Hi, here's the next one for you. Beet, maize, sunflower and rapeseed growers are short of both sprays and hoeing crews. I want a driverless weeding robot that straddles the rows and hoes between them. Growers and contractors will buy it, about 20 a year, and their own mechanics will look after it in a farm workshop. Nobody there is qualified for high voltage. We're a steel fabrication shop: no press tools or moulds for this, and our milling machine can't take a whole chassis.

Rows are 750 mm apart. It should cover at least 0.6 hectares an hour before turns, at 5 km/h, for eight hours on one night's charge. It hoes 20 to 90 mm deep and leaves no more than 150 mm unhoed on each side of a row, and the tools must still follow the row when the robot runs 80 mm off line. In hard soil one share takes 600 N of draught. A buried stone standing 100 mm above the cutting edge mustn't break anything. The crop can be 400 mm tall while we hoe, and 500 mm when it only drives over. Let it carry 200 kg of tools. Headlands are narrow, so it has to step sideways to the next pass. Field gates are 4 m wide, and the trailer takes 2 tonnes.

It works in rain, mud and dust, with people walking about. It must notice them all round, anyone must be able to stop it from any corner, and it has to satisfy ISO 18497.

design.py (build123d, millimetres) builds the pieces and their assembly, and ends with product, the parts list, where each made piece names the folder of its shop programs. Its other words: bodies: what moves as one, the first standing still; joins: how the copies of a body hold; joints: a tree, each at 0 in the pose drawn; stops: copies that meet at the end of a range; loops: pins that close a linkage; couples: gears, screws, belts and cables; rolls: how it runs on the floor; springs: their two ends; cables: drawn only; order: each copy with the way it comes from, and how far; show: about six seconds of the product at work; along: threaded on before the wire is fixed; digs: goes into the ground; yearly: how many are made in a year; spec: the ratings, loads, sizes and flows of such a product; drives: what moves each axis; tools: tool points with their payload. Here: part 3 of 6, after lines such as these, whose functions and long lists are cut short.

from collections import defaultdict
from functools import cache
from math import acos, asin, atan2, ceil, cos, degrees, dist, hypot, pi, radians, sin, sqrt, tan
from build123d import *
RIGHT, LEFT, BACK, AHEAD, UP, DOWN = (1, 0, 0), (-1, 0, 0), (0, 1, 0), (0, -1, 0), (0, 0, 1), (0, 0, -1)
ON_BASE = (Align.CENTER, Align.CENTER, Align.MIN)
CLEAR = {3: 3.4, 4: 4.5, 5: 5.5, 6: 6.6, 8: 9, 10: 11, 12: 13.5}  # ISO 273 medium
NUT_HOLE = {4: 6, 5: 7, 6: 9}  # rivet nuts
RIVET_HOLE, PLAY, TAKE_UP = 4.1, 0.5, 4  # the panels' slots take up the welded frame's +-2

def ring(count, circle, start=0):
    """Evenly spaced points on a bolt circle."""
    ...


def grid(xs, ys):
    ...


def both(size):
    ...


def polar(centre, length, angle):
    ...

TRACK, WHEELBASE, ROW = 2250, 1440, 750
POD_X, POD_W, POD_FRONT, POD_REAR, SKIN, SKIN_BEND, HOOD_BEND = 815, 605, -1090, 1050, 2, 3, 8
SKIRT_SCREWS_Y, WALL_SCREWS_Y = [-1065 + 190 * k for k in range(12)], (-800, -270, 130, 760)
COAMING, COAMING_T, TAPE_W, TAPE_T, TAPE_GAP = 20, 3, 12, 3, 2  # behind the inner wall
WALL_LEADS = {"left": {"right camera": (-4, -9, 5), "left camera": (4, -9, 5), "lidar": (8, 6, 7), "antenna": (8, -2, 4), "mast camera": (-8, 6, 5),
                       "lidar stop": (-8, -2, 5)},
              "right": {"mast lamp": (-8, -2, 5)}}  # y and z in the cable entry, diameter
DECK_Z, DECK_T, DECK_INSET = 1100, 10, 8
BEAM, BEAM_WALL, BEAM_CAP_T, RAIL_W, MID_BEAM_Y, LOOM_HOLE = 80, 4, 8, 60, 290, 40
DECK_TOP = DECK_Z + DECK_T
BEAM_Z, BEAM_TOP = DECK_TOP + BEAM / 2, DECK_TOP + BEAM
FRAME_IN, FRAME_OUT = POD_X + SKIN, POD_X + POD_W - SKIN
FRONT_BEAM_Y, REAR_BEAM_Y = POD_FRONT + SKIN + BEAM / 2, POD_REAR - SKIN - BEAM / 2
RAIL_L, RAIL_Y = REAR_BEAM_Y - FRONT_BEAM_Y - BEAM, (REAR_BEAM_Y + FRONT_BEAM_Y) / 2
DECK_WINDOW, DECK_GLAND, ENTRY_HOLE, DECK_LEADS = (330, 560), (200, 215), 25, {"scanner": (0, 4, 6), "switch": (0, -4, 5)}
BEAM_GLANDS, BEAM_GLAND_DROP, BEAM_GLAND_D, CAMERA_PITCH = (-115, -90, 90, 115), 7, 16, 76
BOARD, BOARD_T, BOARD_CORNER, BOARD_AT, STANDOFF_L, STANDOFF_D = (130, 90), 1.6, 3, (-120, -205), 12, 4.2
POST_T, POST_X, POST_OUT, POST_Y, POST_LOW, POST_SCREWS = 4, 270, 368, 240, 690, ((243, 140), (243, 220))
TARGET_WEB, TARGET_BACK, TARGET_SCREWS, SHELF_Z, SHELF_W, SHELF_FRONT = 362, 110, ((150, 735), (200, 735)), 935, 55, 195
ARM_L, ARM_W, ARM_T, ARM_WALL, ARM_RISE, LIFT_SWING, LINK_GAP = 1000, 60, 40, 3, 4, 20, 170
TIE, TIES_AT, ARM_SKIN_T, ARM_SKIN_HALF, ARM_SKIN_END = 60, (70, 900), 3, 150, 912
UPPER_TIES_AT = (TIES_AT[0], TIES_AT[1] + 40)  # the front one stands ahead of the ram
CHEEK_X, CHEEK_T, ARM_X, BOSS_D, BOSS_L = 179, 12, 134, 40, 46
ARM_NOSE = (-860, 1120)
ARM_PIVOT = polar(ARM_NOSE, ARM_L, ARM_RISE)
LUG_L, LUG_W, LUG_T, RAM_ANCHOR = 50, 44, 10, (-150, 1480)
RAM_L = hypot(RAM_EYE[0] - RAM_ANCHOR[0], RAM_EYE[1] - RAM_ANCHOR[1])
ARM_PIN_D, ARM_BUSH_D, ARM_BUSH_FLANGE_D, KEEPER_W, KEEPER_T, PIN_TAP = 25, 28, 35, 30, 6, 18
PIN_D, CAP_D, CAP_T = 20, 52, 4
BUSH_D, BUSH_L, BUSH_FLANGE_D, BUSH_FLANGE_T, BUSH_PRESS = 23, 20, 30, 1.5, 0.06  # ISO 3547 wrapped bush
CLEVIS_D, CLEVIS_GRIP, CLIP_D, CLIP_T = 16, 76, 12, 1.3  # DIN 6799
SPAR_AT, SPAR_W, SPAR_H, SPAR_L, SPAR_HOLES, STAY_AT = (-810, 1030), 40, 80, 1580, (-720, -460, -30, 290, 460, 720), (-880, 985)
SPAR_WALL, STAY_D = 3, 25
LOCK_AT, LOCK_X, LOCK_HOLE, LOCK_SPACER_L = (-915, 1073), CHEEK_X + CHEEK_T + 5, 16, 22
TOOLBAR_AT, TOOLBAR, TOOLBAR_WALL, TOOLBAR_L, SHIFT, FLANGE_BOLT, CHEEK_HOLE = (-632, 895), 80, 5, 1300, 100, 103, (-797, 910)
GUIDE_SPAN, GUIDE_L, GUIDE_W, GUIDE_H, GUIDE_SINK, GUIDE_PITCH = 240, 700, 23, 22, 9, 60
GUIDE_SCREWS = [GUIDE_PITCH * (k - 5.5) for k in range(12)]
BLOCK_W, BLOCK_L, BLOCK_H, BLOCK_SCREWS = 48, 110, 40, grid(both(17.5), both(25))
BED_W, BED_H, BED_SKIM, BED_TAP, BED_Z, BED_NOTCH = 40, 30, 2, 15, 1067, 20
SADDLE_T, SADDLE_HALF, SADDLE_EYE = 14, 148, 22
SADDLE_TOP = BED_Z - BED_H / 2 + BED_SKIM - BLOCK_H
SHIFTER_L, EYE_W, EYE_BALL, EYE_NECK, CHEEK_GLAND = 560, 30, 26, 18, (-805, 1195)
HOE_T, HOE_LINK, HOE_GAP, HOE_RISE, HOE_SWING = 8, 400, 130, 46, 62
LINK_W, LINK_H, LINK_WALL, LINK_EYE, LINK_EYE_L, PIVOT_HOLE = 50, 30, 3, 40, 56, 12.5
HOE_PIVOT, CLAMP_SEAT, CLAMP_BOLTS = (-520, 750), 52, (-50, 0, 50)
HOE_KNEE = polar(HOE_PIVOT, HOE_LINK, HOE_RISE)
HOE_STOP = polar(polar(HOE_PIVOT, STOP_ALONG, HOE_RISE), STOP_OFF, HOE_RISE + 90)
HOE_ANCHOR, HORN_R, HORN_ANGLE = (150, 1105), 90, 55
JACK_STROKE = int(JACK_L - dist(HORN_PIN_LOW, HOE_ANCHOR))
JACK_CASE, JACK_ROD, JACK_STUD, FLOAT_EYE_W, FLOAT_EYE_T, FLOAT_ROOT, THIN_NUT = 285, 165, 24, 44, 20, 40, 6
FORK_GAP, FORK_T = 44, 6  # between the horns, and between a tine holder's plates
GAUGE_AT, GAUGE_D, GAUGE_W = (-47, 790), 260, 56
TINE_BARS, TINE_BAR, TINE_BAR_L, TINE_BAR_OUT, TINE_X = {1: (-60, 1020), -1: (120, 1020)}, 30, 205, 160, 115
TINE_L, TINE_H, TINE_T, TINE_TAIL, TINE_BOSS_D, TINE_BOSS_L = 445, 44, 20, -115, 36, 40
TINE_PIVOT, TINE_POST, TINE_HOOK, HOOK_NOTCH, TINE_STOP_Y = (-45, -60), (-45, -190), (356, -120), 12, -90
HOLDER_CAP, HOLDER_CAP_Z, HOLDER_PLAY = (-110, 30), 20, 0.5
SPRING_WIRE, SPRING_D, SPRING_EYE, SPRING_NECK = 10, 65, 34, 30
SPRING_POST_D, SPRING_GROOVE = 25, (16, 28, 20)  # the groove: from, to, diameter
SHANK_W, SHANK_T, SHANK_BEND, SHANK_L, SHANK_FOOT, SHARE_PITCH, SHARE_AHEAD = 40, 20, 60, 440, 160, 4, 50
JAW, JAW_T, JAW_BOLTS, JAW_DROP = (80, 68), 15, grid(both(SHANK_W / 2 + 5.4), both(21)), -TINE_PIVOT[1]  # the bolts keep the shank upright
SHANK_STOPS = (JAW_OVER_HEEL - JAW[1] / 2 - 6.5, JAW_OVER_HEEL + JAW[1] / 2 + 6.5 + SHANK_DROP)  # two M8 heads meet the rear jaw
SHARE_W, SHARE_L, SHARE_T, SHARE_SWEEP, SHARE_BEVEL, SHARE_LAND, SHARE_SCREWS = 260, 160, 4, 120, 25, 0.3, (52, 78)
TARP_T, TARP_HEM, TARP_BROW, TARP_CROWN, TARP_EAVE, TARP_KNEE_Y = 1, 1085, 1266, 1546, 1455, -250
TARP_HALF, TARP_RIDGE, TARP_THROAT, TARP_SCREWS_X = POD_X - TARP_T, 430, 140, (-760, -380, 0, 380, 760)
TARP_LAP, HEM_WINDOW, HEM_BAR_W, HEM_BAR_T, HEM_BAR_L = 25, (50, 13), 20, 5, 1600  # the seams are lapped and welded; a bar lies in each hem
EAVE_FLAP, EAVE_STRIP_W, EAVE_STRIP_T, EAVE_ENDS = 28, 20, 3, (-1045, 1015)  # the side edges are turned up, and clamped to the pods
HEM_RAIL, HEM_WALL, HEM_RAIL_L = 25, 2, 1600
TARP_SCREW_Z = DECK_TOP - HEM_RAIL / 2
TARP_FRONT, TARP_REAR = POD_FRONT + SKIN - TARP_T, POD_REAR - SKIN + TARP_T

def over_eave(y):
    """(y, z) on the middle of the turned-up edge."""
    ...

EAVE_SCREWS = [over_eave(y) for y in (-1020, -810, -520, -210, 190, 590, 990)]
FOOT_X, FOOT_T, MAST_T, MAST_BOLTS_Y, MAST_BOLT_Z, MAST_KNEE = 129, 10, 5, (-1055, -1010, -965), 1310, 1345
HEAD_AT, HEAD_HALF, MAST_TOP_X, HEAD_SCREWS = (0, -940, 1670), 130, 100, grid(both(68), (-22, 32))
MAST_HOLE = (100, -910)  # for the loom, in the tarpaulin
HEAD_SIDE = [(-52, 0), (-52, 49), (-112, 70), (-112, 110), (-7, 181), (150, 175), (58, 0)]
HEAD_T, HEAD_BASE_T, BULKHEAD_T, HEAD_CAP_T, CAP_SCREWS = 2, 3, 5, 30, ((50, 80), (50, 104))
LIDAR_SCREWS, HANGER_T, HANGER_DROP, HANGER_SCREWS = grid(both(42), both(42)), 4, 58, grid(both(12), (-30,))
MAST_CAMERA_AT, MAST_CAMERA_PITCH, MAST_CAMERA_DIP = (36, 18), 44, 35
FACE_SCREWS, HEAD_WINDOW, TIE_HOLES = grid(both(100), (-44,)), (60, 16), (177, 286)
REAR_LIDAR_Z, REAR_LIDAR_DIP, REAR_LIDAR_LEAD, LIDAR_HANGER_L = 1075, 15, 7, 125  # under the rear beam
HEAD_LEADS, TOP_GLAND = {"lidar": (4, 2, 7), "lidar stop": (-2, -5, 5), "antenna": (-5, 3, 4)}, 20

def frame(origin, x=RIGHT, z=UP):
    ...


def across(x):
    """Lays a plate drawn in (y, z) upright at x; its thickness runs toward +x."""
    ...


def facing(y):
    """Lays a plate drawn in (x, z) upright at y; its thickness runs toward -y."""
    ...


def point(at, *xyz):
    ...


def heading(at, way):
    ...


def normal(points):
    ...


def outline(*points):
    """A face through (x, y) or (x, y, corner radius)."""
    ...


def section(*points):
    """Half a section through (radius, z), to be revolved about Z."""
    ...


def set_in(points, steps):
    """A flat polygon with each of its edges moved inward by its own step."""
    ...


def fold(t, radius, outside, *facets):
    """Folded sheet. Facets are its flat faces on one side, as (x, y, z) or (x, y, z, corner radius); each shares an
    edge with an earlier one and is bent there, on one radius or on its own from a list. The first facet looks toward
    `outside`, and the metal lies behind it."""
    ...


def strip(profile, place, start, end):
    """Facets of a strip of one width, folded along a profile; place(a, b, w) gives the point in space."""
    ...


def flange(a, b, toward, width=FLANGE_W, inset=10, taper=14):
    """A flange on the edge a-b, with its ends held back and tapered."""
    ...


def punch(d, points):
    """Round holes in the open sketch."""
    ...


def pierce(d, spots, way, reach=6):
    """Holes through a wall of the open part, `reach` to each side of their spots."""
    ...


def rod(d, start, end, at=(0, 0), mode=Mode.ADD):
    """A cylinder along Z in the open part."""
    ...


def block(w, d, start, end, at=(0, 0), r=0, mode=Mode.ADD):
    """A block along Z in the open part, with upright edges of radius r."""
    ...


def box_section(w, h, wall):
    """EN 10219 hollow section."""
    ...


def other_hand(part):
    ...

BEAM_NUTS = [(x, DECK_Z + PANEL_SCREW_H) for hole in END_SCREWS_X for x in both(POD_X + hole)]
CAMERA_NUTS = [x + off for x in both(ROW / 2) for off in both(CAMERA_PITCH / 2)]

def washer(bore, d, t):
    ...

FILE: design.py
def make_target():
    """White reference plate at the far end of a scanner's field."""
    low, high = POST_LOW - 5, POST_LOW + 95
    wing = lambda y, reach: [(TARGET_WEB, y, low), (TARGET_WEB, y, high), (TARGET_WEB + reach, y, high, 18), (TARGET_WEB + reach, y, low, 18)]
    web = [(TARGET_WEB, y, z) for y, z in ((-POST_Y, low), (-POST_Y, high), (-TARGET_BACK, high), (-TARGET_BACK, low))]
    with BuildPart() as target:
        add(fold(SKIN, SKIN_BEND, LEFT, web, wing(-POST_Y, 42), wing(-TARGET_BACK, 68)))
        pierce(CLEAR[6], [(TARGET_WEB, -y, z) for y, z in TARGET_SCREWS], RIGHT)
    return target.part


# ---------------------------------------------------------------- lift, side shift and hoes
def on_bar(low, high):
    """(y, z) from the toolbar's axis, square to its lower and its upper front face."""
    return polar(polar((0, 0), low, 225), high, 135)


def from_bar(p):
    return (p[0] - TOOLBAR_AT[0], p[1] - TOOLBAR_AT[1])


SADDLE_X = CHEEK_X + CHEEK_T / 2
SHIFT_EYE = Vector(SADDLE_X - SADDLE_EYE, TOOLBAR_AT[0], SADDLE_TOP + EYE_W / 2)
SHIFTER_AT = SHIFT_EYE + Vector(SHIFTER_L, 0, 0)


def make_lift_arm():
    with BuildPart() as arm:
        extrude(box_section(ARM_T, ARM_W, ARM_WALL), (ARM_L + ARM_W) / 2, both=True)
        pierce(BOSS_D, [(0, 0, z) for z in both(ARM_L / 2)], RIGHT, ARM_T)
        pierce(10, [(0, 0, (a + b - ARM_L) / 2) for a, b in zip(TIES_AT, UPPER_TIES_AT)], RIGHT, ARM_T)  # vents for the ties of either frame
    return arm.part


def boss(d, bore, length):
    """Welded in on both sides, and then reamed for its bush."""
    with BuildPart() as part:
        rod(d - 0.2, *both(length / 2))
        rod(bore, *both(length / 2), mode=Mode.SUBTRACT)
    return part.part


def make_arm_boss():
    return boss(BOSS_D, ARM_BUSH_D, BOSS_L)


def make_arm_skin():
    """Welded all round to arms and ties; the ram's lugs stand in its notch, on the front tie."""
    notch = [(ARM_SKIN_END, CLEVIS_GRIP / 2 + 8), (TIES_AT[1] - LUG_W / 2 - 1, CLEVIS_GRIP / 2 + 8, 3)]
    half = [(TIES_AT[0] - 12, ARM_SKIN_HALF, 6), (ARM_SKIN_END, ARM_SKIN_HALF, 6), *notch]
    with BuildPart() as skin:
        with BuildSketch():
            add(outline(*half, *[(p[0], -p[1], *p[2:]) for p in half[::-1]]))
            punch(6, [(TIES_AT[1] - TIE, 0)])  # vent and drain
        extrude(amount=ARM_SKIN_T)
    return skin.part


def make_arm_tie():
    with BuildPart() as tie:
        extrude(box_section(TIE, TIE, BEAM_WALL), ARM_X, both=True)
    return tie.part


def bush(pin, seat, collar):
    """PTFE-lined, as it is sold: pressed in, its bore closes by as much as it is over its seat."""
    bore, r = (pin + BUSH_PRESS) / 2, (seat + BUSH_PRESS) / 2
    with BuildPart() as part:
        revolve(section((bore, -BUSH_L), (r, -BUSH_L), (r, 0), (collar / 2, 0), (collar / 2, BUSH_FLANGE_T), (bore, BUSH_FLANGE_T)), Axis.Z)
    return part.part


def make_pivot_bush():
    return bush(PIN_D, BUSH_D, BUSH_FLANGE_D)


def make_arm_bush():
    return bush(ARM_PIN_D, ARM_BUSH_D, ARM_BUSH_FLANGE_D)


PIN_HALF, PIN_R = CHEEK_X + CHEEK_T, ARM_PIN_D / 2 - 0.03


def make_arm_pin():
    with BuildPart() as pin:
        rod(2 * PIN_R, *both(PIN_HALF))
        chamfer(pin.edges().filter_by(GeomType.CIRCLE), 1)
        rod(10, PIN_HALF - PIN_TAP, PIN_HALF, mode=Mode.SUBTRACT)
    return pin.part


KEEPER_SCREWS = grid((0,), (0, LINK_GAP / 2, LINK_GAP))


def make_pin_keeper():
    """Screwed to the ends of two pins and to the plate between them."""
    with BuildPart() as keeper:
        with BuildSketch():
            with Locations(KEEPER_SCREWS[1]):
                SlotCenterToCenter(LINK_GAP, KEEPER_W, rotation=90)
            punch(CLEAR[10], KEEPER_SCREWS)
        extrude(amount=KEEPER_T)
    return keeper.part


CLEVIS_GROOVE = (CLEVIS_GRIP + 0.6, CLEVIS_GRIP + 0.65 + CLIP_T, CLIP_D)
CLEVIS_R, CLEVIS_END = CLEVIS_D / 2 - 0.025, round(CLEVIS_GROOVE[1] + 4)
CLEVIS_OUTSIDE = [(10, -4), (11, -3), (11, 0), (CLEVIS_R, 0), (CLEVIS_R, CLEVIS_END - 1), (CLEVIS_R - 1, CLEVIS_END)]


def groove(start, end, d):
    """Round the open part."""
    revolve(section((d / 2, start), (d, start), (d, end), (d / 2, end)), Axis.Z, mode=Mode.SUBTRACT)


def make_clevis_pin():
    with BuildPart() as pin:
        revolve(section((0, CLEVIS_OUTSIDE[0][1]), *CLEVIS_OUTSIDE, (0, CLEVIS_END)), Axis.Z)
        groove(*CLEVIS_GROOVE)
    return pin.part


SLEEVE_D, SLEEVE_L = PIN_D - 0.03, CLEVIS_GRIP - 2 * HOE_T  # f7


def sleeve(length):
    """Hardened and ground; a bolt clamps it between the plates, so that only the bushes turn."""
    with BuildPart() as part:
        rod(SLEEVE_D, 0, length)
        chamfer(part.edges().filter_by(GeomType.CIRCLE), 0.5)
        rod(PIVOT_HOLE, 0, length, mode=Mode.SUBTRACT)
    return part.part


def make_pivot_sleeve():
    return sleeve(SLEEVE_L)


def make_fork_sleeve():
    return sleeve(FORK_GAP)


def make_spring_post():
    with BuildPart() as post:
        add(washer(PIVOT_HOLE, SPRING_POST_D, FORK_GAP))
        groove(*SPRING_GROOVE)
    return post.part


def make_cap_washer():
    return washer(CLEAR[8], CAP_D, CAP_T)


def make_flange_washer():
    return washer(CLEAR[12], CAP_D, CAP_T)

def make_carriage_cheek():
    """Drawn about the toolbar's axis; the spar and the rail beds lie in its notches."""
    y, z = from_bar(ARM_NOSE)
    edge = BED_Z + BED_H / 2 - BED_NOTCH - TOOLBAR_AT[1]
    u, v = from_bar(LOCK_AT)
    with BuildPart() as cheek:
        with BuildSketch():
            add(outline((-292, 72, 38), (-228, 15, 4), (-168, 80, 4), (-168, edge), (165, edge, 5), (165, 225, 25), (-110, 285, 60),
                        (y + 34, z + LINK_GAP + 34, 32), (y - 34, z + LINK_GAP + 34, 32), (y - 38, z - 3, 12), (u - 23, v + 20, 14)))
            with Locations(from_bar((SPAR_AT[0], SPAR_AT[1] - PLAY))):
                RectangleRounded(SPAR_W + 2 * PLAY, SPAR_H + 2 * PLAY, 6, mode=Mode.SUBTRACT)
            with Locations(*grid(both(GUIDE_SPAN / 2), (edge,))):
                Rectangle(BED_W + 2 * PLAY, 2 * BED_NOTCH, mode=Mode.SUBTRACT)
            punch(ARM_PIN_D, [(y, z), (y, z + LINK_GAP)])
            punch(10, [(y, z + LINK_GAP / 2)])
            punch(CLEAR[8], [from_bar(STAY_AT)])
            punch(ENTRY_HOLE, [from_bar(CHEEK_GLAND)])
            punch(LOCK_HOLE, [(u, v)])
        extrude(amount=CHEEK_T)
    return cheek.part


def make_carriage_spar():
    with BuildPart() as spar:
        extrude(box_section(SPAR_W, SPAR_H, SPAR_WALL), SPAR_L / 2, both=True)
        pierce(20, [(0, -10, x) for x in SPAR_HOLES], RIGHT, SPAR_W)
    return spar.part


def make_carriage_stay():
    with BuildPart() as stay:
        rod(STAY_D, -CHEEK_X, CHEEK_X)
        pierce(8, [(0, 0, z) for z in both(CHEEK_X)], UP, PIN_TAP)
    return stay.part


BED_FACE = BED_H / 2 - BED_SKIM


def make_rail_bed():
    """Along Z; the rail's face and its shoulder, toward +Y, are milled after welding."""
    with BuildPart() as bed:
        with BuildSketch():
            Rectangle(BED_W, BED_H)
            with Locations((GUIDE_W / 2, BED_FACE)):
                Rectangle(BED_W, BED_SKIM, align=(Align.MAX, Align.MIN), mode=Mode.SUBTRACT)
        extrude(amount=GUIDE_L / 2, both=True)
        pierce(6, [(0, BED_FACE, z) for z in GUIDE_SCREWS], BACK, BED_TAP)
    return bed.part


def guide_section(play):
    """The rail on its foot, with a raceway in each flank."""
    w = GUIDE_W / 2 + play
    half = [(w, 0), (w, 6), (w - 3, 9), (w - 3, 13), (w, 16), (w, GUIDE_H + play)]
    return outline(*half, *[(-x, y) for x, y in half[::-1]])


def make_guide_rail():
    with BuildPart() as rail:
        extrude(guide_section(0), GUIDE_L / 2, both=True)
        pierce(7, [(0, 0, z) for z in GUIDE_SCREWS], BACK, GUIDE_H)
        pierce(11, [(0, GUIDE_H, z) for z in GUIDE_SCREWS], BACK, GUIDE_SINK)
    return rail.part


def make_guide_block():
    """Drawn about the rail's foot, with its end seals and scrapers."""
    with BuildPart() as runner:
        block(BLOCK_W, BLOCK_H - 7, -39, 39, (0, (BLOCK_H + 7) / 2))
        block(BLOCK_W - 2, BLOCK_H - 8, -BLOCK_L / 2, BLOCK_L / 2, (0, (BLOCK_H + 6) / 2), 2)
        extrude(guide_section(0.03), BLOCK_L / 2, both=True, mode=Mode.SUBTRACT)
        pierce(6, [(x, BLOCK_H, z) for x, z in BLOCK_SCREWS], BACK, 8)
    return runner.part


SADDLE_SCREWS = [(x, rail + y) for rail in both(GUIDE_SPAN / 2) for y, x in BLOCK_SCREWS]


def saddle_blank():
    """Its waist passes under the actuator's tube."""
    half = [(-42, SADDLE_HALF, 6), (40, SADDLE_HALF, 6), (40, 88, 6), (12, 60, 10)]
    return outline(*half, *[(x, -y, r) for x, y, r in half[::-1]])


def make_saddle():
    """Faced and drilled after it is welded on its cheek."""
    with BuildPart() as saddle:
        extrude(saddle_blank(), SADDLE_T, dir=UP)
        pierce(CLEAR[6], [(*p, 0) for p in SADDLE_SCREWS], UP, SADDLE_T)
        pierce(12, [(-SADDLE_EYE, 0, 0)], UP, SADDLE_T)
    return saddle.part


FLANGE_BOLTS = [on_bar(low, 0) for low in both(FLANGE_BOLT)]


def toolbar_hole():
    with BuildSketch() as hole:
        RectangleRounded(TOOLBAR + 2 * PLAY, TOOLBAR + 2 * PLAY, 2 * TOOLBAR_WALL, rotation=45)
    return hole.sketch


def make_toolbar_cheek():
    """Drawn about the toolbar's axis; it carries the carriage cheek's line on, and slides with the bar."""
    top, half = SADDLE_TOP - SADDLE_T - TOOLBAR_AT[1], SADDLE_HALF - 4
    with BuildPart() as cheek:
        with BuildSketch():
            add(outline((-half, top), (half, top), (half, 55, 30), (82, -35, 30), (-72, -125, 38), (-224, 11, 4), (-half, 96)))
            add(toolbar_hole(), mode=Mode.SUBTRACT)
            punch(CLEAR[12], [*FLANGE_BOLTS, from_bar(CHEEK_HOLE)])
        extrude(amount=CHEEK_T)
    return cheek.part


def make_toolbar_flange():
    """Its screws are tightened last, when the saddles lie on their blocks."""
    half = [(FLANGE_BOLT + 18, -18, 12), (FLANGE_BOLT + 18, 18, 12), (58, 58, 15), (-58, 58, 15)]
    with BuildPart() as plate:
        with BuildSketch():
            add(outline(*[(*on_bar(s * low, s * high), r) for s in (1, -1) for low, high, r in half]))
            with Locations(on_bar(PLAY, PLAY)):
                add(toolbar_hole(), mode=Mode.SUBTRACT)
            punch(12, FLANGE_BOLTS)
        extrude(amount=CHEEK_T)
    return plate.part


def make_toolbar():
    with BuildPart() as bar:
        extrude(box_section(TOOLBAR, TOOLBAR, TOOLBAR_WALL), TOOLBAR_L / 2, both=True)
    return bar.part


def make_shift_lug():
    """Drawn about the actuator's eye."""
    root = SPAR_AT[0] + SPAR_W / 2 - SHIFTER_AT.Y
    with BuildPart() as lug:
        with BuildSketch():
            add(outline((-100, root), (60, root), (24, 24, 20), (-24, 24, 20), (-28, -45, 20)))
            punch(12, [(0, 0)])
        extrude(amount=CHEEK_T)
    return lug.part


def actuator_case(length, tube, motor, box, eye_w, eye_hole, eye_way):
    """Electric screw actuator along Z from its rear eye; the motor lies on the +Y side."""
    with BuildPart() as part:
        with Locations(Plane((0, 0, 0), z_dir=eye_way).location):
            Cylinder(19, eye_w)
        rod(26, 0, 40)
        block(box, box + 76, 36, 110, (0, 38), 14)
        rod(tube, 110, length)
        rod(motor, 110, 240, (0, 76))
        rod(tube - 19.9, 120, length, mode=Mode.SUBTRACT)
        pierce(eye_hole, [(0, 0, 0)], eye_way, eye_w)
    return part.part


def actuator_rod(length, d, eye_w, eye_hole):
    with BuildPart() as part:
        with Locations(Rot(0, 90, 0)):
            Cylinder(18, eye_w)
        rod(d, -length, -10)
        pierce(eye_hole, [(0, 0, 0)], RIGHT, eye_w)
    return part.part


def make_lift_actuator():
    return actuator_case(RAM_L - 60, 54, 72, 80, CLEVIS_GRIP - 2 * LUG_T - 2, CLEVIS_D, RIGHT)


def make_lift_rod():
    return actuator_rod(RAM_L - 125, 34, CLEVIS_GRIP - 2 * LUG_T - 2, CLEVIS_D)


def ball_seat(part):
    """An actuator's eye, hollowed for its ball."""
    with BuildPart() as eye:
        add(part)
        Sphere(EYE_BALL / 2 + 0.02, mode=Mode.SUBTRACT)
    return eye.part


def make_shift_actuator():
    return ball_seat(actuator_case(SHIFTER_L - SHIFT - 45, 46, 56, 60, EYE_W - 2, EYE_NECK + 2, BACK))


def make_shift_rod():
    return ball_seat(actuator_rod(SHIFTER_L - SHIFT - 120, 26, EYE_W - 2, EYE_NECK + 2))


def make_eye_ball():
    """The screw clamps only the ball; the eye tilts 3 degrees on it, so that no error of the weldment bends the rod."""
    with BuildPart() as ball:
        Sphere(EYE_BALL / 2)
        rod(EYE_NECK, *both(EYE_W / 2))
        rod(12.1, *both(EYE_W / 2), mode=Mode.SUBTRACT)
    return ball.part


def make_hoe_head():
    """Drawn about the toolbar's axis; the set bolts draw the bar against its upper rear edge."""
    y, z = from_bar(HOE_PIVOT)
    with BuildPart() as head:
        with BuildSketch():
            add(outline((*on_bar(CLAMP_SEAT, 62), 4), (*on_bar(CLAMP_SEAT, -62), 4), (y - 12, z - 48, 30), (y + 122, z - 12, 30), (y + 132, z + 115, 30),
                        (y + 18, z + HOE_GAP + 60, 40), (*on_bar(-62, 62), 25)))
            with Locations(on_bar(PLAY, 0)):
                add(toolbar_hole(), mode=Mode.SUBTRACT)
            punch(PIVOT_HOLE, [(y, z), (y, z + HOE_GAP)])
            punch(CLEVIS_D, [from_bar(HOE_STOP)])
        extrude(amount=HOE_T)
    return head.part


def make_hoe_clamp():
    with BuildPart() as clamp:
        with BuildSketch():
            RectangleRounded(140, 50, 8)
            punch(12, grid(CLAMP_BOLTS, (0,)))
        extrude(amount=CHEEK_T)
    return clamp.part


def make_hoe_link():
    with BuildPart() as link:
        extrude(box_section(LINK_W, LINK_H, LINK_WALL), (HOE_LINK - LINK_EYE) / 2, both=True)
        pierce(6, [(-LINK_W / 2, 0, 40 - HOE_LINK / 2)], RIGHT)  # vent
    return link.part


def make_link_eye():
    """Reamed after welding; it bears both bushes over their whole length."""
    with BuildPart() as eye:
        with BuildSketch():
            Rectangle(LINK_EYE, LINK_EYE)
            punch(BUSH_D, [(0, 0)])
        extrude(amount=LINK_EYE_L / 2, both=True)
    return eye.part


def make_link_horn():
    """Drawn about the knee, with the link's line along X; it stands on two faces of the link's eye."""
    eye, (u, v) = LINK_EYE / 2, polar((0, 0), HORN_R, HORN_ANGLE)
    with BuildPart() as horn:
        with BuildSketch():
            add(outline((-eye, eye), (eye, eye), (eye, -eye), (eye + 14, -eye, 4), (u + 25, v + 8, 17), (u - 3, v + 23, 17), (-eye, eye + 8, 4)))
            punch(PIVOT_HOLE, [(u, v)])
        extrude(amount=FORK_T)
    return horn.part


def make_hoe_actuator():
    return actuator_case(JACK_CASE, 40, 54, 56, SLEEVE_L - 2, CLEVIS_D, RIGHT)


def make_hoe_rod():
    """Drawn about the shoulder of its stud."""
    with BuildPart() as ram:
        rod(20, -JACK_ROD, 0)
        rod(12, 0, JACK_STUD)
    return ram.part


FLOAT_TAP = JACK_STUD - THIN_NUT + 3


def float_eye_blank():
    with BuildSketch() as blank:
        add(outline(*[(x, side * FLOAT_EYE_W / 2, r) for x, side, r in ((-FLOAT_ROOT, -1, 4), (JACK_STROKE + 24, -1, 18), (JACK_STROKE + 24, 1, 18), (-FLOAT_ROOT, 1, 4))]))
        with Locations((JACK_STROKE / 2 + 1, 0)):
            SlotOverall(JACK_STROKE + 2 + SLEEVE_D, PIN_D + PLAY, mode=Mode.SUBTRACT)
    return blank.sketch


def make_float_eye():
    """Drawn about the horn's pin, which rests in the slot's inner end."""
    with BuildPart() as eye:
        extrude(float_eye_blank(), FLOAT_EYE_T)
        pierce(12, [(-FLOAT_ROOT, 0, FLOAT_EYE_T / 2)], RIGHT, FLOAT_TAP)
    return eye.part


def make_hoe_side():
    """Drawn about the lower link's rear pivot."""
    near = lambda p: (p[0] - HOE_KNEE[0], p[1] - HOE_KNEE[1])
    (y, z), (tail, level), anchor = near(GAUGE_AT), near(TINE_BARS[-1]), near(HOE_ANCHOR)
    with BuildPart() as side:
        with BuildSketch():
            add(outline((-28, -30, 26), (110, -90, 80), (y - 25, z - 32, 24), (y + 30, z - 27, 24), (y + 50, level - 40, 60), (tail + 32, level - 32, 15),
                        (anchor[0] + 30, anchor[1] + 22, 22), (150, HOE_GAP + 28, 30), (-28, HOE_GAP + 28, 26)))
            add(outline((42, 0, 12), (120, -25, 12), (150, 28, 12), (335, 38, 8), (335, 62, 8), (140, 112, 12), (42, 105, 12)), mode=Mode.SUBTRACT)
            with Locations(*[near((u, v - PLAY)) for u, v in TINE_BARS.values()]):
                Rectangle(TINE_BAR + 2 * PLAY, TINE_BAR + 2 * PLAY, mode=Mode.SUBTRACT)
            punch(PIVOT_HOLE, [(0, 0), (0, HOE_GAP)])
            punch(CLEVIS_D, [(y, z), anchor])
        extrude(amount=HOE_T)
    return side.part


def make_tine_bar():
    with BuildPart() as bar:
        with BuildSketch():
            Rectangle(TINE_BAR, TINE_BAR)
        extrude(amount=TINE_BAR_L / 2, both=True)
    return bar.part


def make_tine_holder():
    """Drawn about the tine bar, like the arm."""
    (front, rear), (y, z), top = HOLDER_CAP, TINE_POST, HOLDER_CAP_Z + CHEEK_T
    with BuildPart() as holder:
        with BuildSketch():
            add(outline((front, top, 4), (rear + 3, top, 6), (rear + 3, -30, 15), (y + 24, -90, 30), (y + 24, z - 22, 20),
                        (y - 24, z - 22, 20), (y - 28, -50, 30), (front, 8, 8)))
            with Locations((0, HOLDER_PLAY / 2)):
                Rectangle(TINE_BAR + HOLDER_PLAY, TINE_BAR + HOLDER_PLAY, mode=Mode.SUBTRACT)
            punch(PIVOT_HOLE, [TINE_PIVOT, TINE_POST])
        extrude(amount=FORK_T)
    return holder.part


def make_holder_cap():
    """One bolt clamps the holder on its bar. The other is the arm's stop: it winds the spring up, and sets the share's pitch."""
    front, rear = HOLDER_CAP
    with BuildPart() as cap:
        with BuildSketch():
            with Locations((0, (front + rear) / 2)):
                Rectangle(FORK_GAP, rear - front)
            punch(12, [(0, 0), (0, TINE_STOP_Y)])
        extrude(amount=CHEEK_T)
    return cap.part


TINE_TOP = TINE_PIVOT[1] + TINE_H / 2
BAR_CORNER = Vector(TINE_BAR / 2, -TINE_BAR / 2) - Vector(*TINE_PIVOT)
TINE_TRIP = round(degrees(atan2(BAR_CORNER.Y, BAR_CORNER.X) - asin(TINE_H / 2 / BAR_CORNER.length)) - 0.05, 1)  # the arm meets the bar


def make_tine_arm():
    (y, z), under, end = TINE_HOOK, TINE_TOP - TINE_H, TINE_L - JAW_T
    with BuildPart() as arm:
        with BuildSketch():
            add(outline((TINE_TAIL, TINE_TOP, 4), (end, TINE_TOP), (end, under), (y, under, 8), (y, z - 18, 6), (y - 22, z - 18, 6), (y - 22, under, 10),
                        (TINE_PIVOT[0], under), (TINE_TAIL, TINE_TOP - 20, 6)))
            with Locations(TINE_PIVOT):
                Circle(TINE_BOSS_D / 2 + 12)
            punch(TINE_BOSS_D, [TINE_PIVOT])
            punch(HOOK_NOTCH, [TINE_HOOK])
        extrude(amount=TINE_T)
    return arm.part


def make_tine_boss():
    return boss(TINE_BOSS_D, BUSH_D, TINE_BOSS_L)


SPRING_WAY = (Vector(0, *TINE_HOOK) - Vector(0, *TINE_POST)).normalized()
SPRING_ENDS = [Vector(0, *TINE_POST), Vector(0, *TINE_HOOK) - SPRING_WAY * HOOK_NOTCH / 2]


def make_tine_spring():
    """Along Z, from the post to the arm's hook. It pulls 2.0 kN at rest, and 3.0 kN when the tine is fully tripped."""
    length, inside, r = (SPRING_ENDS[1] - SPRING_ENDS[0]).length, SPRING_EYE / 2, SPRING_D / 2
    first, last = inside - SPRING_GROOVE[2] / 2, length - sqrt(inside ** 2 - (TINE_T / 2) ** 2)
    eye = inside + SPRING_WIRE / 2
    start, end = first + eye, last - eye
    with BuildPart() as spring:
        revolve(section((0, start), (SPRING_WIRE, start), (r, start + SPRING_NECK), (r, end - SPRING_NECK), (SPRING_WIRE, end), (0, end)), Axis.Z)
        rod(SPRING_D - 2 * SPRING_WIRE, start + SPRING_NECK, end - SPRING_NECK, mode=Mode.SUBTRACT)
        with Locations(Pos(0, 0, first) * Rot(0, 90, 0), Pos(0, 0, last) * Rot(90, 0, 0)):
            Torus(eye, SPRING_WIRE / 2)
    return spring.part


def jaw(t, hole):
    """Four bolts clamp the shank between two jaws; the front one is welded on the tine's arm."""
    with BuildPart() as plate:
        with BuildSketch():
            RectangleRounded(*JAW, 8)
            punch(hole, JAW_BOLTS)
        extrude(amount=t)
    return plate.part


def make_front_jaw():
    return jaw(JAW_T, CLEAR[10])


def make_rear_jaw():
    return jaw(CHEEK_T, 10)


SHARE_SEAT = frame((0, 0, 0), RIGHT, (0, -sin(radians(SHARE_PITCH)), cos(radians(SHARE_PITCH))))


def make_shank():
    """Drawn about its heel; the share is screwed under the foot."""
    toe = point(SHARE_SEAT, 0, -SHANK_FOOT, 0)
    with BuildPart() as shank:
        add(fold(SHANK_T, SHANK_BEND, BACK, *strip([(0, SHANK_L), (0, 0), (toe.Y, toe.Z)], lambda y, z, x: (x, y, z), *both(SHANK_W / 2))))
        pierce(8, [point(SHARE_SEAT, 0, -SHARE_AHEAD - y, 0) for y in SHARE_SCREWS], heading(SHARE_SEAT, UP), SHANK_T + 1)
        pierce(8, [(0, 0, z) for z in SHANK_STOPS], BACK, SHANK_T + 1)
    return shank.part


SHARE_EDGE = [(-SHARE_W / 2, SHARE_SWEEP - SHARE_L), (0, -SHARE_L), (SHARE_W / 2, SHARE_SWEEP - SHARE_L)]


def share_outline():
    left, tip, right = SHARE_EDGE
    with BuildSketch() as blank:
        add(outline(left, tip, right, (right[0] - 8, right[1] + 42, 6), (28, -48, 8), (22, -28, 6), (-22, -28, 6), (-28, -48, 8), (left[0] + 8, left[1] + 42, 6)))
        punch(CLEAR[8], [(0, -y) for y in SHARE_SCREWS])
    return blank.sketch


def make_share():
    """Duckfoot share, ground on top along both wings."""
    left, tip, right = SHARE_EDGE
    with BuildPart() as share:
        extrude(share_outline(), SHARE_T)
        for a, b in ((left, tip), (tip, right)):
            inward = Vector(UP).cross(Vector(*b) - Vector(*a)).normalized()
            split(bisect_by=Plane((*a, SHARE_LAND), z_dir=Vector(UP) * cos(radians(SHARE_BEVEL)) - inward * sin(radians(SHARE_BEVEL))), keep=Keep.BOTTOM)
    return share.part


def make_gauge_wheel():
    """Semi-pneumatic wheel on sealed bearings."""
    r, w, hub = GAUGE_D / 2, GAUGE_W / 2, CLEVIS_GRIP / 2 - HOE_T - 1
    half = [(CLEVIS_D / 2, hub), (14, hub), (14, w - 2), (26, w - 2), (34, 4), (r - 42, 4), (r - 34, w - 2), (r - 28, w), (r, w, 14)]
    with BuildPart() as wheel:
        revolve(section(*half, *[(p[0], -p[1], *p[2:]) for p in half[::-1]]), Axis.Z)
    return wheel.part


# ---------------------------------------------------------------- tarpaulin
THROAT, FRONT_EAVE = Vector(TARP_THROAT, TARP_FRONT, TARP_BROW), Vector(TARP_HALF, TARP_FRONT, TARP_BROW)
CROWN_KNEE, EAVE_KNEE = Vector(TARP_RIDGE, TARP_KNEE_Y, TARP_CROWN), Vector(TARP_HALF, TARP_KNEE_Y, TARP_EAVE)
CROWN_END, EAVE_END = Vector(TARP_RIDGE, TARP_REAR, TARP_CROWN), Vector(TARP_HALF, TARP_REAR, TARP_EAVE)
TARP_BEND, HEM_BEND, HEM_BAND, HEM_SLACK = 10, 1, 50, 0.2
TARP_ENDS = {-1: TARP_FRONT, 1: TARP_REAR}


def hem_line(off):
    """(outward, z) down the rail, round the bar and back up to the weld; `off` is 0 on the pocket's inner face, and TARP_T on its outer one."""
    front, shoulder = HEM_BAR_T + HEM_SLACK + off, TARP_SCREW_Z + HEM_BAR_W / 2 + 1 + off * tan(radians(22.5))
    return [(-off, TARP_HEM + TARP_T - off), (front, TARP_HEM + TARP_T - off), (front, shoulder),
            (HEM_SLACK + off, shoulder + HEM_BAR_T), (HEM_SLACK + off, TARP_HEM + HEM_BAND)]


def hem(end, line, start, stop):
    return strip(line, lambda out, z, x: (x, TARP_ENDS[end] + end * out, z), start, stop)


def hem_openings():
    """Each screw's head bears on the bar, in a window of the pocket."""
    with BuildSketch() as windows:
        with Locations(*grid(TARP_SCREWS_X, (TARP_SCREW_Z,))):
            SlotOverall(*HEM_WINDOW)
    for end, y in TARP_ENDS.items():
        pierce(CLEAR[6], [(x, y, TARP_SCREW_Z) for x in TARP_SCREWS_X], BACK, 2 * TARP_T)
        extrude(facing(y + end * (HEM_BAR_T + TARP_T)) * windows.sketch, TARP_T, both=True, mode=Mode.SUBTRACT)


def make_tarpaulin_middle():
    """It lies on the flanks, and laps them along both edges. The slots for the mast are closed toward the front,
    and the hole for its loom is slit to one of them."""
    twin = lambda p: Vector(-p.X, p.Y, p.Z)
    slope = normal([twin(THROAT), THROAT, CROWN_KNEE])
    loom, jog = (MAST_HOLE[1] - TARP_FRONT) / abs(slope.Z), TARP_HEM + HEM_BAND + 15
    facets = [[twin(CROWN_KNEE), CROWN_KNEE, CROWN_END, twin(CROWN_END)], [twin(THROAT), THROAT, CROWN_KNEE, twin(CROWN_KNEE)]]
    for a, b, toward in ((THROAT + (CROWN_KNEE - THROAT).normalized() * 80, CROWN_KNEE, EAVE_KNEE), (CROWN_KNEE, CROWN_END, EAVE_END)):
        lap = flange(a, b, toward - b, TARP_LAP)
        facets += [lap, [twin(p) for p in lap]]
    radii = [TARP_BEND] * (len(facets) - 1)
    for end, top in ((-1, THROAT), (1, CROWN_END)):
        edge = [Vector(top.X + x, top.Y, z) for x, z in ((0, top.Z), (0, top.Z - 20), (TARP_LAP, top.Z - 20), (TARP_LAP, jog + 5), (0, jog + 5), (0, jog))]
        facets += [[*edge, *map(twin, edge[::-1])], *hem(end, [(0, jog), (-TARP_T, jog - 10), *hem_line(TARP_T)], *both(top.X))]
        radii += [TARP_BEND] * 3 + [HEM_BEND] * 4
    with BuildPart() as cloth:
        add(fold(TARP_T, radii, DOWN, *facets))
        with BuildSketch(Plane((0, TARP_FRONT, TARP_BROW), x_dir=RIGHT, z_dir=slope)):
            with Locations(*grid(both(FOOT_X + 11), (106,))):
                RectangleRounded(28, 188, 3)
            with Locations((MAST_HOLE[0], loom)):
                Circle(14)
                Rectangle(FOOT_X - MAST_HOLE[0], 4, align=(Align.MIN, Align.CENTER))
        extrude(amount=2, both=True, mode=Mode.SUBTRACT)
        hem_openings()
    return cloth.part


@cache
def make_left_tarpaulin_flank():
    facets = [[CROWN_KNEE, EAVE_KNEE, EAVE_END, CROWN_END], [THROAT, EAVE_KNEE, CROWN_KNEE], [THROAT, FRONT_EAVE, EAVE_KNEE],
              flange(FRONT_EAVE, EAVE_KNEE, UP, EAVE_FLAP, 15, 0), flange(EAVE_KNEE, EAVE_END, UP, EAVE_FLAP, 15, 0)]
    radii = [TARP_BEND] * 2 + [HEM_BEND] * 2
    for end, a, b in ((-1, THROAT, FRONT_EAVE), (1, CROWN_END, EAVE_END)):
        facets += [[a, b, *[Vector(p.X, p.Y, TARP_HEM + TARP_T) for p in (b, a)]], *hem(end, hem_line(0), a.X, b.X)]
        radii += [TARP_BEND] + [HEM_BEND] * 4
    with BuildPart() as cloth:
        add(fold(TARP_T, radii, UP, *facets))
        hem_openings()
        pierce(CLEAR[6], [(TARP_HALF, *p) for p in EAVE_SCREWS], RIGHT, 2 * TARP_T)
    return cloth.part


def make_right_tarpaulin_flank():
    return other_hand(make_left_tarpaulin_flank())


def make_hem_bar():
    with BuildPart() as bar:
        with BuildSketch():
            Rectangle(HEM_BAR_W, HEM_BAR_T)
        extrude(amount=HEM_BAR_L / 2, both=True)
        pierce(CLEAR[6], [(0, 0, x) for x in TARP_SCREWS_X], BACK)
    return bar.part


def make_eave_strip():
    """Clamps the cloth's edge to the pod's wall, which it also seals there."""
    line = [over_eave(y) for y in (EAVE_ENDS[0], TARP_KNEE_Y, EAVE_ENDS[1])]
    with BuildPart() as clamp:
        with BuildSketch():
            add(outline(*[(y, z + EAVE_STRIP_W / 2, 4) for y, z in line], *[(y, z - EAVE_STRIP_W / 2, 4) for y, z in line[::-1]]))
            punch(CLEAR[6], EAVE_SCREWS)
        extrude(amount=EAVE_STRIP_T)
    return clamp.part


# ---------------------------------------------------------------- mast
def make_left_upright():
    x, y, top = FOOT_X + FOOT_T + MAST_T, HEAD_AT[1], HEAD_AT[2]
    knee, neck = [Vector(x, -1086, MAST_KNEE), Vector(x, -912, MAST_KNEE)], [Vector(MAST_TOP_X, y - 46, top), Vector(MAST_TOP_X, y + 62, top)]
    low, high = (knee[0] + knee[1]) / 2, (neck[0] + neck[1]) / 2
    with BuildPart() as upright:
        add(fold(MAST_T, 8, RIGHT, [*knee, *neck[::-1]], [*knee, (x, -925, MAST_BOLT_Z - 18, 8), (x, -1086, MAST_BOLT_Z - 18, 8)],
                 [*neck, (50, y + 52, top, 8), (50, y - 42, top, 8)]))
        with BuildSketch(Plane(low + (high - low) * 0.5, x_dir=high - low, z_dir=normal([*knee, neck[1]]))):
            SlotOverall(225, 42)
        extrude(amount=MAST_T + 1, both=True, mode=Mode.SUBTRACT)
        rear = lambda drop: neck[1] + (knee[1] - neck[1]) * (drop / (top - MAST_KNEE)) + Vector(0, -12, 0)
        pierce(CLEAR[6], map(rear, TIE_HOLES), normal([*knee, neck[1]]))
        pierce(CLEAR[8], [(x, bolt, MAST_BOLT_Z) for bolt in MAST_BOLTS_Y], RIGHT)
        pierce(CLEAR[6], [(u, y + v, top) for u, v in HEAD_SCREWS], UP)
    return upright.part


def make_right_upright():
    return other_hand(make_left_upright())


def head_face(k, share=0.5):
    """A frame on the head's k-th side, looking outward."""
    a, b = Vector(0, *HEAD_SIDE[k]), Vector(0, *HEAD_SIDE[(k + 1) % len(HEAD_SIDE)])
    return frame(a + (b - a) * share, RIGHT, Vector(RIGHT).cross(b - a))


LIDAR_SEAT, HEAD_DOME_SEAT, WINDOW_SEAT = head_face(3), head_face(4, 0.56), head_face(1, 0.4)
HEAD_GLANDS = [head_face(4, 0.2) * Pos(95, 0, 0), head_face(5, 0.72) * Pos(85, 0, 0)]


def head_side(insets):
    """The head's side view with each edge set in."""
    return [(p.X, p.Y) for p in set_in([Vector(*p) for p in HEAD_SIDE], insets)]


def make_head_cover():
    facets = strip(HEAD_SIDE[:6], lambda y, z, x: (x, y, z), *both(HEAD_HALF))
    with BuildPart() as cover:
        add(fold(HEAD_T, 3, UP, *[facets[k] for k in (3, 4, 2, 1, 0)]))
        pierce(NUT_HOLE[4], [point(LIDAR_SEAT, *p, 0) for p in LIDAR_SCREWS], heading(LIDAR_SEAT, UP), 3)
        pierce(CLEAR[12], [HEAD_DOME_SEAT.position], heading(HEAD_DOME_SEAT, UP), 3)
        pierce(TOP_GLAND, [HEAD_GLANDS[0].position], heading(HEAD_DOME_SEAT, UP), 3)
        pierce(NUT_HOLE[5], [point(LIDAR_SEAT, *p, 0) for p in FACE_SCREWS], heading(LIDAR_SEAT, UP), 3)
        with BuildSketch(Plane(WINDOW_SEAT)):
            RectangleRounded(*HEAD_WINDOW, 4)
        extrude(amount=3, both=True, mode=Mode.SUBTRACT)
    return cover.part


def make_head_window():
    with BuildPart() as pane:
        block(HEAD_WINDOW[0] + 12, HEAD_WINDOW[1] + 12, 0, 2, r=6)
    return pane.part


MAST_CAMERA_SCREWS = [(MAST_CAMERA_AT[0], MAST_CAMERA_AT[1] + y) for y in both(MAST_CAMERA_PITCH / 2)]


def make_head_base():
    side = head_side([HEAD_T, 0, 0, 0, HEAD_T + 1.5, 0, 0])
    with BuildPart() as base:
        add(fold(HEAD_BASE_T, 3, DOWN, *strip([side[0], side[6], side[5]], lambda y, z, x: (x, y, z), *both(HEAD_HALF))))
        pierce(NUT_HOLE[6], [(*p, 0) for p in HEAD_SCREWS], UP, 4)
        pierce(NUT_HOLE[5], [(*p, 0) for p in HANGER_SCREWS + MAST_CAMERA_SCREWS], UP, 4)
        pierce(ENTRY_HOLE, [HEAD_GLANDS[1].position], heading(HEAD_GLANDS[1], UP), 4)
    return base.part


def make_head_bulkhead():
    with BuildPart() as bulkhead:
        with BuildSketch():
            add(outline(*[(*p, 4) for p in head_side([HEAD_T] * 5 + [HEAD_BASE_T] * 2)]))
            add(outline((-30, 22, 10), (30, 22, 10), (30, 152, 10), (-5, 152, 10), (-85, 92, 8), (-30, 68, 10)), mode=Mode.SUBTRACT)
            punch(5, CAP_SCREWS)
        extrude(amount=BULKHEAD_T)
    return bulkhead.part


@cache
def make_left_head_cap():
    rim = lambda inset, x: across(x) * outline(*[(*p, 6) for p in head_side([inset] * 7)])
    with BuildPart() as cap:
        loft([rim(-7, 0), rim(-7, HEAD_CAP_T - 12), rim(3, HEAD_CAP_T)], ruled=True)
        loft([rim(3, 0), rim(3, HEAD_CAP_T - 13), rim(10, HEAD_CAP_T - 4)], ruled=True, mode=Mode.SUBTRACT)
        with BuildSketch(Plane.YZ):
            with Locations(*CAP_SCREWS):
                Circle(9)
        extrude(amount=HEAD_CAP_T - 2)
        pierce(CLEAR[5], [(0, *p) for p in CAP_SCREWS], RIGHT, HEAD_CAP_T)
        pierce(10, [(HEAD_CAP_T, *p) for p in CAP_SCREWS], RIGHT, HEAD_CAP_T - 10)
    return cap.part


def make_right_head_cap():
    return other_hand(make_left_head_cap())


def make_lidar():
    with BuildPart() as lidar:
        block(100, 100, 0, 6, r=8)
        revolve(section((0, 6), (44, 6), (44, 30), (39, 32), (39, 58), (43, 60), (43, 72), (0, 72)), Axis.Z)
        with Locations((0, 0, 72)), PolarLocations(28, 16):
            Box(28, 4, 16, align=ON_BASE)
        with Locations((0, 0, 6)), PolarLocations(46, 28):
            Box(8, 3, 20, align=ON_BASE)
        block(10, 24, 6, 26, (45, 0))
        pierce(CLEAR[4], [(*p, 0) for p in LIDAR_SCREWS], UP, 7)
    return lidar.part


HANGER_KNEE = (REAR_BEAM_Y - BEAM / 2 - HANGER_T, REAR_LIDAR_Z)
REAR_LIDAR = Pos(0, *HANGER_KNEE) * Rot(-REAR_LIDAR_DIP, 0, 0) * Pos(0, LIDAR_HANGER_L - 55, 0) * Rot(0, 180, 0)


def make_lidar_hanger():
    """Holds the rear lidar head down, from where it sees the whole width behind the rover and the hoes."""
    profile = [(HANGER_KNEE[0], BEAM_Z + 20), HANGER_KNEE, polar(HANGER_KNEE, LIDAR_HANGER_L, -REAR_LIDAR_DIP)]
    with BuildPart() as hanger:
        add(fold(HANGER_T, HANGER_T, AHEAD, *strip(profile, lambda y, z, x: (x, y, z), *both(55))))
        pierce(4, [point(REAR_LIDAR, *p, 0) for p in LIDAR_SCREWS], heading(REAR_LIDAR, UP), 5)
    return hanger.part


HANGER_SEAT = Pos(0, -14, -HANGER_DROP) * Rot(20, 0, 0) * Pos(0, 21, 0)
MAST_LAMP = HANGER_SEAT * Pos(0, 0, -HANGER_T) * Rot(0, 180, 0)


def make_lamp_hanger():
    tip = point(HANGER_SEAT, 0, 13, 0)
    profile = [(-40, 0), (-14, 0), (-14, -HANGER_DROP), (tip.Y, tip.Z)]
    facets = strip(profile, lambda y, z, x: (x, y, z), *both(22))
    with BuildPart() as hanger:
        add(fold(HANGER_T, HANGER_T, UP, *facets))
        pierce(CLEAR[5], [(*p, 0) for p in HANGER_SCREWS], UP, 5)
        pierce(CLEAR[8], [HANGER_SEAT.position], heading(HANGER_SEAT, UP), 5)
    return hanger.part


CAMERA_MIDDLE = (6, -52, -27)


def make_mast_camera():
    """Beside the lamp's hanger, looking ahead and down at the rows."""
    x, y, z = CAMERA_MIDDLE
    with BuildPart() as camera:
        block(16, MAST_CAMERA_PITCH + 20, -3, 0, r=3)
        block(12, 20, z + 17, 0, (0, y + 14))
        block(34, 34, z - 17, z + 17, (x, y), 4)
        with Locations(Plane(CAMERA_MIDDLE, z_dir=(0, *polar((0, 0), 1, 180 + MAST_CAMERA_DIP))).location):
            Cylinder(12, 32, align=ON_BASE)
        pierce(CLEAR[5], [(0, off, 0) for off in both(MAST_CAMERA_PITCH / 2)], UP, 3)
    return camera.part


# ---------------------------------------------------------------- standard parts
ACROSS_FLATS = {6: 10, 8: 13, 10: 16, 12: 18}
SOCKET = {3: 2.5, 4: 3, 5: 4, 6: 5, 8: 6, 10: 8, 12: 10}
BULGE = 1.5


def hexagon(flats, z):
    return Pos(0, 0, z) * outline(*ring(6, flats / cos(radians(30))))


def make_cap_screw(d, length):
    with BuildPart() as screw:
        rod({3: 5.5, 4: 7, 5: 8.5, 6: 10, 8: 13, 10: 16, 12: 18}[d], 0, d)
        rod(d, -length, 0)
        extrude(hexagon(SOCKET[d], d * 0.45), d, dir=UP, mode=Mode.SUBTRACT)
    return screw.part


def make_button_screw(d, length):
    head, height = {4: 7.6, 5: 9.5, 6: 10.5, 8: 14}[d] / 2, 0.55 * d
    with BuildPart() as screw:
        revolve(section((0, -length), (d / 2, -length), (d / 2, 0), (head, 0), (head, 0.2 * height), (0.85 * head, 0.5 * height), (0.42 * head, height), (0, height)), Axis.Z)
        extrude(hexagon(0.6 * d, 0.4 * height), d, dir=UP, mode=Mode.SUBTRACT)
    return screw.part


def make_hex_bolt(d, length):
    with BuildPart() as bolt:
        extrude(hexagon(ACROSS_FLATS[d], 0), {8: 5.3, 10: 6.4, 12: 7.5}[d], dir=UP)
        rod(d, -length, 0)
    return bolt.part


def nut(d, flats, height):
    with BuildPart() as part:
        extrude(hexagon(flats, 0), height, dir=UP)
        rod(d, 0, height, mode=Mode.SUBTRACT)
    return part.part


def make_lock_nut(d):
    return nut(d, ACROSS_FLATS[d], 1.2 * d)


def make_thin_nut(d):
    return nut(d, ACROSS_FLATS[d], d / 2)


def make_washer(d):
    return washer(*{5: (5.3, 10, 1), 10: (10.5, 20, 2), 12: (13, 24, 2.5)}[d])

def make_rivet_nut(d, wall):
    """As set, with its bulge behind the wall."""  # the small countersunk head is left off
    r, bulge, end = NUT_HOLE[d] / 2, wall + BULGE, wall + BULGE + 1.2 * d
    with BuildPart() as sleeve:
        revolve(section((d / 2 + 0.25, 0), (r, 0), (r, -wall), (r + BULGE, -wall), (r + BULGE, -bulge), (r, -bulge), (r, -end),
                        (d / 2, -end), (d / 2, -bulge), (d / 2 + 0.25, -bulge)), Axis.Z)
    return sleeve.part


def make_rivet(d, grip):
    head, height = 0.875 * d, 0.6 * d
    top = [(d / 2, 0), (head, 0), (0.7 * head, 0.7 * height), (0, height)]
    with BuildPart() as rivet:
        revolve(section(*top, *[(r, -grip - z) for r, z in top[::-1]]), Axis.Z)
    return rivet.part


def make_dowel(d, length):
    with BuildPart() as dowel:
        rod(d, 0, length)
        chamfer(dowel.edges().filter_by(GeomType.CIRCLE), 1)
    return dowel.part


def make_e_clip():
    with BuildPart() as clip:
        add(washer(CLIP_D, 23, CLIP_T))
        block(12, 10.4, 0, CLIP_T, (6, 0), mode=Mode.SUBTRACT)
    return clip.part


def make_grommet(hole, wall):
    r = hole / 2
    with BuildPart() as grommet:
        revolve(section((r - 3.5, -3), (r, -3), (r + 1.5, 0), (r, 0), (r, wall), (r + 1.5, wall), (r, wall + 3), (r - 3.5, wall + 3)), Axis.Z)
    return grommet.part


def cable_entry(hole, wall, leads):
    """A closed grommet, pierced for each lead at (x, y, diameter)."""
    with BuildPart() as entry:
        add(make_grommet(hole, wall))
        rod(hole - 4, 0, wall)
        for x, y, d in leads:
            rod(d, 0, wall, (x, y), mode=Mode.SUBTRACT)
    return entry.part


def make_blind_grommet():
    return cable_entry(ENTRY_HOLE, DECK_T, ())


def make_deck_entry():
    return cable_entry(ENTRY_HOLE, DECK_T, DECK_LEADS.values())


def make_lidar_entry():
    return cable_entry(ENTRY_HOLE, DECK_T, [(0, 0, REAR_LIDAR_LEAD)])


def make_head_entry():
    return cable_entry(ENTRY_HOLE, HEAD_BASE_T, HEAD_LEADS.values())


def make_left_wall_entry():
    return cable_entry(LOOM_HOLE, SKIN, WALL_LEADS["left"].values())


def make_right_wall_entry():
    return cable_entry(LOOM_HOLE, SKIN, [(y, -z, d) for y, z, d in WALL_LEADS["right"].values()])


def make_standoff():
    return washer(3, STANDOFF_D, STANDOFF_L)


# ---------------------------------------------------------------- where each copy goes, and in which order
PLACES, BODIES, JOINS, ORDER = defaultdict(list), {"chassis": []}, [], []
JOINTS, LOOPS, COUPLES, DRIVES, STOPS, SPRINGS, CABLES, WHEELS, SHARES, DEPTHS = ([] for _ in range(10))


class Bench:
    """A sub-assembly: places and directions are given in its frame."""

    def __init__(self, name, at=Location(), body="chassis"):
        self.name, self.at, self.body, self.steps = name, at, body, []

    def place(self, piece, at=Location(), body=None):
        PLACES[piece].append(self.at * at)
        copy = f"{piece}-{len(PLACES[piece])}"
        BODIES.setdefault(body or self.body, []).append(copy)
        return copy

    def step(self, copies, way=None, travel=0, then=()):
        """`then` lists the further moves that lead out of a closed room."""
        turned = lambda move: [round(v, 5) for v in heading(self.at, move)]
        if then:
            self.steps.append({"put": copies, "path": [turned(move) for move in (Vector(way).normalized() * travel, *then)]})
        else:
            self.steps.append({"put": copies, **({"from": turned(Vector(way).normalized()), "travel": travel} if way else {})})

    def put(self, piece, at=Location(), way=None, travel=80, body=None, **joins):
        copy = self.place(piece, at, body)
        self.step([copy], way, travel)
        JOINS.extend([copy, other, kind] for kind, others in joins.items() for other in others)
        return copy

    def fit(self, piece, spots, way, travel=40, body=None, then=()):
        """Screws, nuts, washers or rivets at their spots, each coming from `way`."""
        copies = [self.place(piece, Plane(tuple(s), z_dir=way).location, body) for s in spots]
        self.step(copies, way, travel, then)
        return copies

    def set_nuts(self, size, spots, way, host, body=None):
        """Rivet nuts, named by thread and wall; they go in after coating."""
        JOINS.extend([sleeve, host, "crimp"] for sleeve in self.fit(f"Rivet nut {size}", spots, way, 25, body))

    def mount(self, other, way, travel, then=()):
        ORDER.append({"group": other.name, "steps": other.steps})
        self.step(["@" + other.name], way, travel, then)


def hinge(name, on, moves, at, axis, span=None, **more):
    JOINTS.append({"name": name, "type": "hinge", "on": on, "moves": moves, "at": list(at), "axis": list(axis), **({"range": span} if span else {}), **more})


def slide(name, on, moves, at, axis, span, **more):
    JOINTS.append({"name": name, "type": "slide", "on": on, "moves": moves, "at": list(at), "axis": list(axis), "range": span, **more})


def at_z(points, z):
    return [(*p, z) for p in points]


rover = Bench("rover")
SIDES, COAMINGS = {"left": 1, "right": -1}, {}
SIDE_FRAME = {side: Pos(s * TRACK / 2, 0, 0) * Rot(0, 0, 90 - 90 * s) for side, s in SIDES.items()}
# name: the side, the leg's frame (x outward), and the way along its y in which the bumper points
CORNERS = {f"{end} {side}": (side, Pos(0, t * WHEELBASE / 2, 0) * SIDE_FRAME[side], s * t) for end, t in (("front", -1), ("rear", 1)) for side, s in SIDES.items()}


def weld_chassis():
    """MAG fillet welds, in a jig; the holes for the pods and the lift are drilled afterwards."""
    middle = Bench("middle beam")
    beam = middle.put("Middle beam", frame((0, MID_BEAM_Y, BEAM_Z), BACK, RIGHT))
    first = middle.put("Lift tower", across(-CHEEK_X - CHEEK_T) * Pos(*ARM_PIVOT), LEFT, FRAME_IN, weld=[beam])
    tie = middle.put("Tower tie", frame((0, RAM_ANCHOR[0] + LUG_L + TIE / 2, RAM_ANCHOR[1]), BACK, RIGHT), UP, weld=[first])
    middle.put("Lift tower", across(CHEEK_X) * Pos(*ARM_PIVOT), RIGHT, FRAME_IN, weld=[beam, tie])
    for x in (-CLEVIS_GRIP / 2, CLEVIS_GRIP / 2 - LUG_T):
        middle.put("Ram lug", across(x) * Pos(*RAM_ANCHOR) * Rot(0, 0, 180), AHEAD, weld=[tie])
    front = rover.put("End beam", frame((0, FRONT_BEAM_Y, BEAM_Z), BACK, RIGHT))
    rails = {s: [rover.put(piece, frame((s * x, RAIL_Y, BEAM_Z), (s, 0, 0), BACK), UP, 100, weld=[front])
                 for piece, x in (("Inner rail", FRAME_IN + RAIL_W / 2), ("Outer rail", FRAME_OUT - RAIL_W / 2))] for s in both(1)}
    rear = rover.put("End beam", frame((0, REAR_BEAM_Y, BEAM_Z), AHEAD, LEFT), BACK, weld=rails[1] + rails[-1])
    rover.mount(middle, UP, 160)
    for s in both(1):
        JOINS.append([beam, rails[s][0], "weld"])
        rover.put("Deck", frame((s * TRACK / 2, 0, DECK_Z if s > 0 else DECK_TOP), (s, 0, 0), (0, 0, s)), DOWN, weld=[*rails[s], front, rear])
        COAMINGS[s] = rover.put("Coaming", frame((s * (FRAME_IN + TAPE_GAP), RAIL_Y, BEAM_TOP), (s, 0, 0), (0, -s, 0)), UP, weld=[rails[s][0], front, rear])
        for e, y, host in ((-1, FRONT_BEAM_Y, front), (1, REAR_BEAM_Y, rear)):
            rover.put("Beam cap", frame((s * FRAME_OUT, y + e * PLAY / 2, BEAM_Z), (0, e, 0), (-s, 0, 0)), (s, 0, 0), 20, weld=[host])
    hems = [rover.put("Hem rail", frame((0, y + e * (BEAM - HEM_RAIL) / 2, TARP_SCREW_Z), (0, -e, 0), RIGHT), DOWN, weld=[host])
            for e, y, host in ((-1, FRONT_BEAM_Y, front), (1, REAR_BEAM_Y, rear))]
    for x in (-FOOT_X - FOOT_T, FOOT_X):
        rover.put("Mast foot", across(x) * Pos(FRONT_BEAM_Y + BEAM / 2, BEAM_TOP), UP, weld=[front])
    for x in (-LOCK_X - CHEEK_T, LOCK_X):
        rover.put("Lock lug", across(x) * Pos(*LOCK_AT), BACK, weld=[front])
    rover.put("Lidar hanger", Location(), DOWN, weld=[rear])
    rover.put("Apron", facing(FRONT_BEAM_Y - 28) * Pos(0, BEAM_TOP), UP, weld=[front])
    for piece in ("Left ridge bow", "Right ridge bow"):
        rover.put(piece, Location(), UP, 400, weld=[front, rear])
    rover.fit("Grommet 16x4", [(x, MID_BEAM_Y - BEAM / 2 + BEAM_WALL, BEAM_Z - BEAM_GLAND_DROP) for x in BEAM_GLANDS], AHEAD, 20)
    for s in both(1):
        for piece, x in (("Lock spacer", LOCK_X + CHEEK_T), ("Hex bolt M12x35", LOCK_X + CHEEK_T + LOCK_SPACER_L)):
            rover.fit(piece, [(s * x, *LOCK_AT)], (s, 0, 0))
    for host, hem, y, way in zip((front, rear), hems, (FRONT_BEAM_Y - BEAM / 2, REAR_BEAM_Y + BEAM / 2), (AHEAD, BACK)):
        rover.set_nuts("M6x4", [(x, y, z) for x, z in BEAM_NUTS], way, host)
        rover.set_nuts("M6x2", [(x, y, TARP_SCREW_Z) for x in TARP_SCREWS_X], way, hem)
    rover.set_nuts("M6x4", [(x, FRONT_BEAM_Y + BEAM / 2, BEAM_Z) for x in CAMERA_NUTS], BACK, front)
    for s, (inner, outer) in rails.items():
        rover.set_nuts("M6x4", [(s * FRAME_IN, y, BEAM_Z) for y in WALL_SCREWS_Y], (-s, 0, 0), inner)
        rover.set_nuts("M6x4", [(s * FRAME_OUT, y, BEAM_Z) for y in SKIRT_SCREWS_Y[1:-1]], (s, 0, 0), outer)
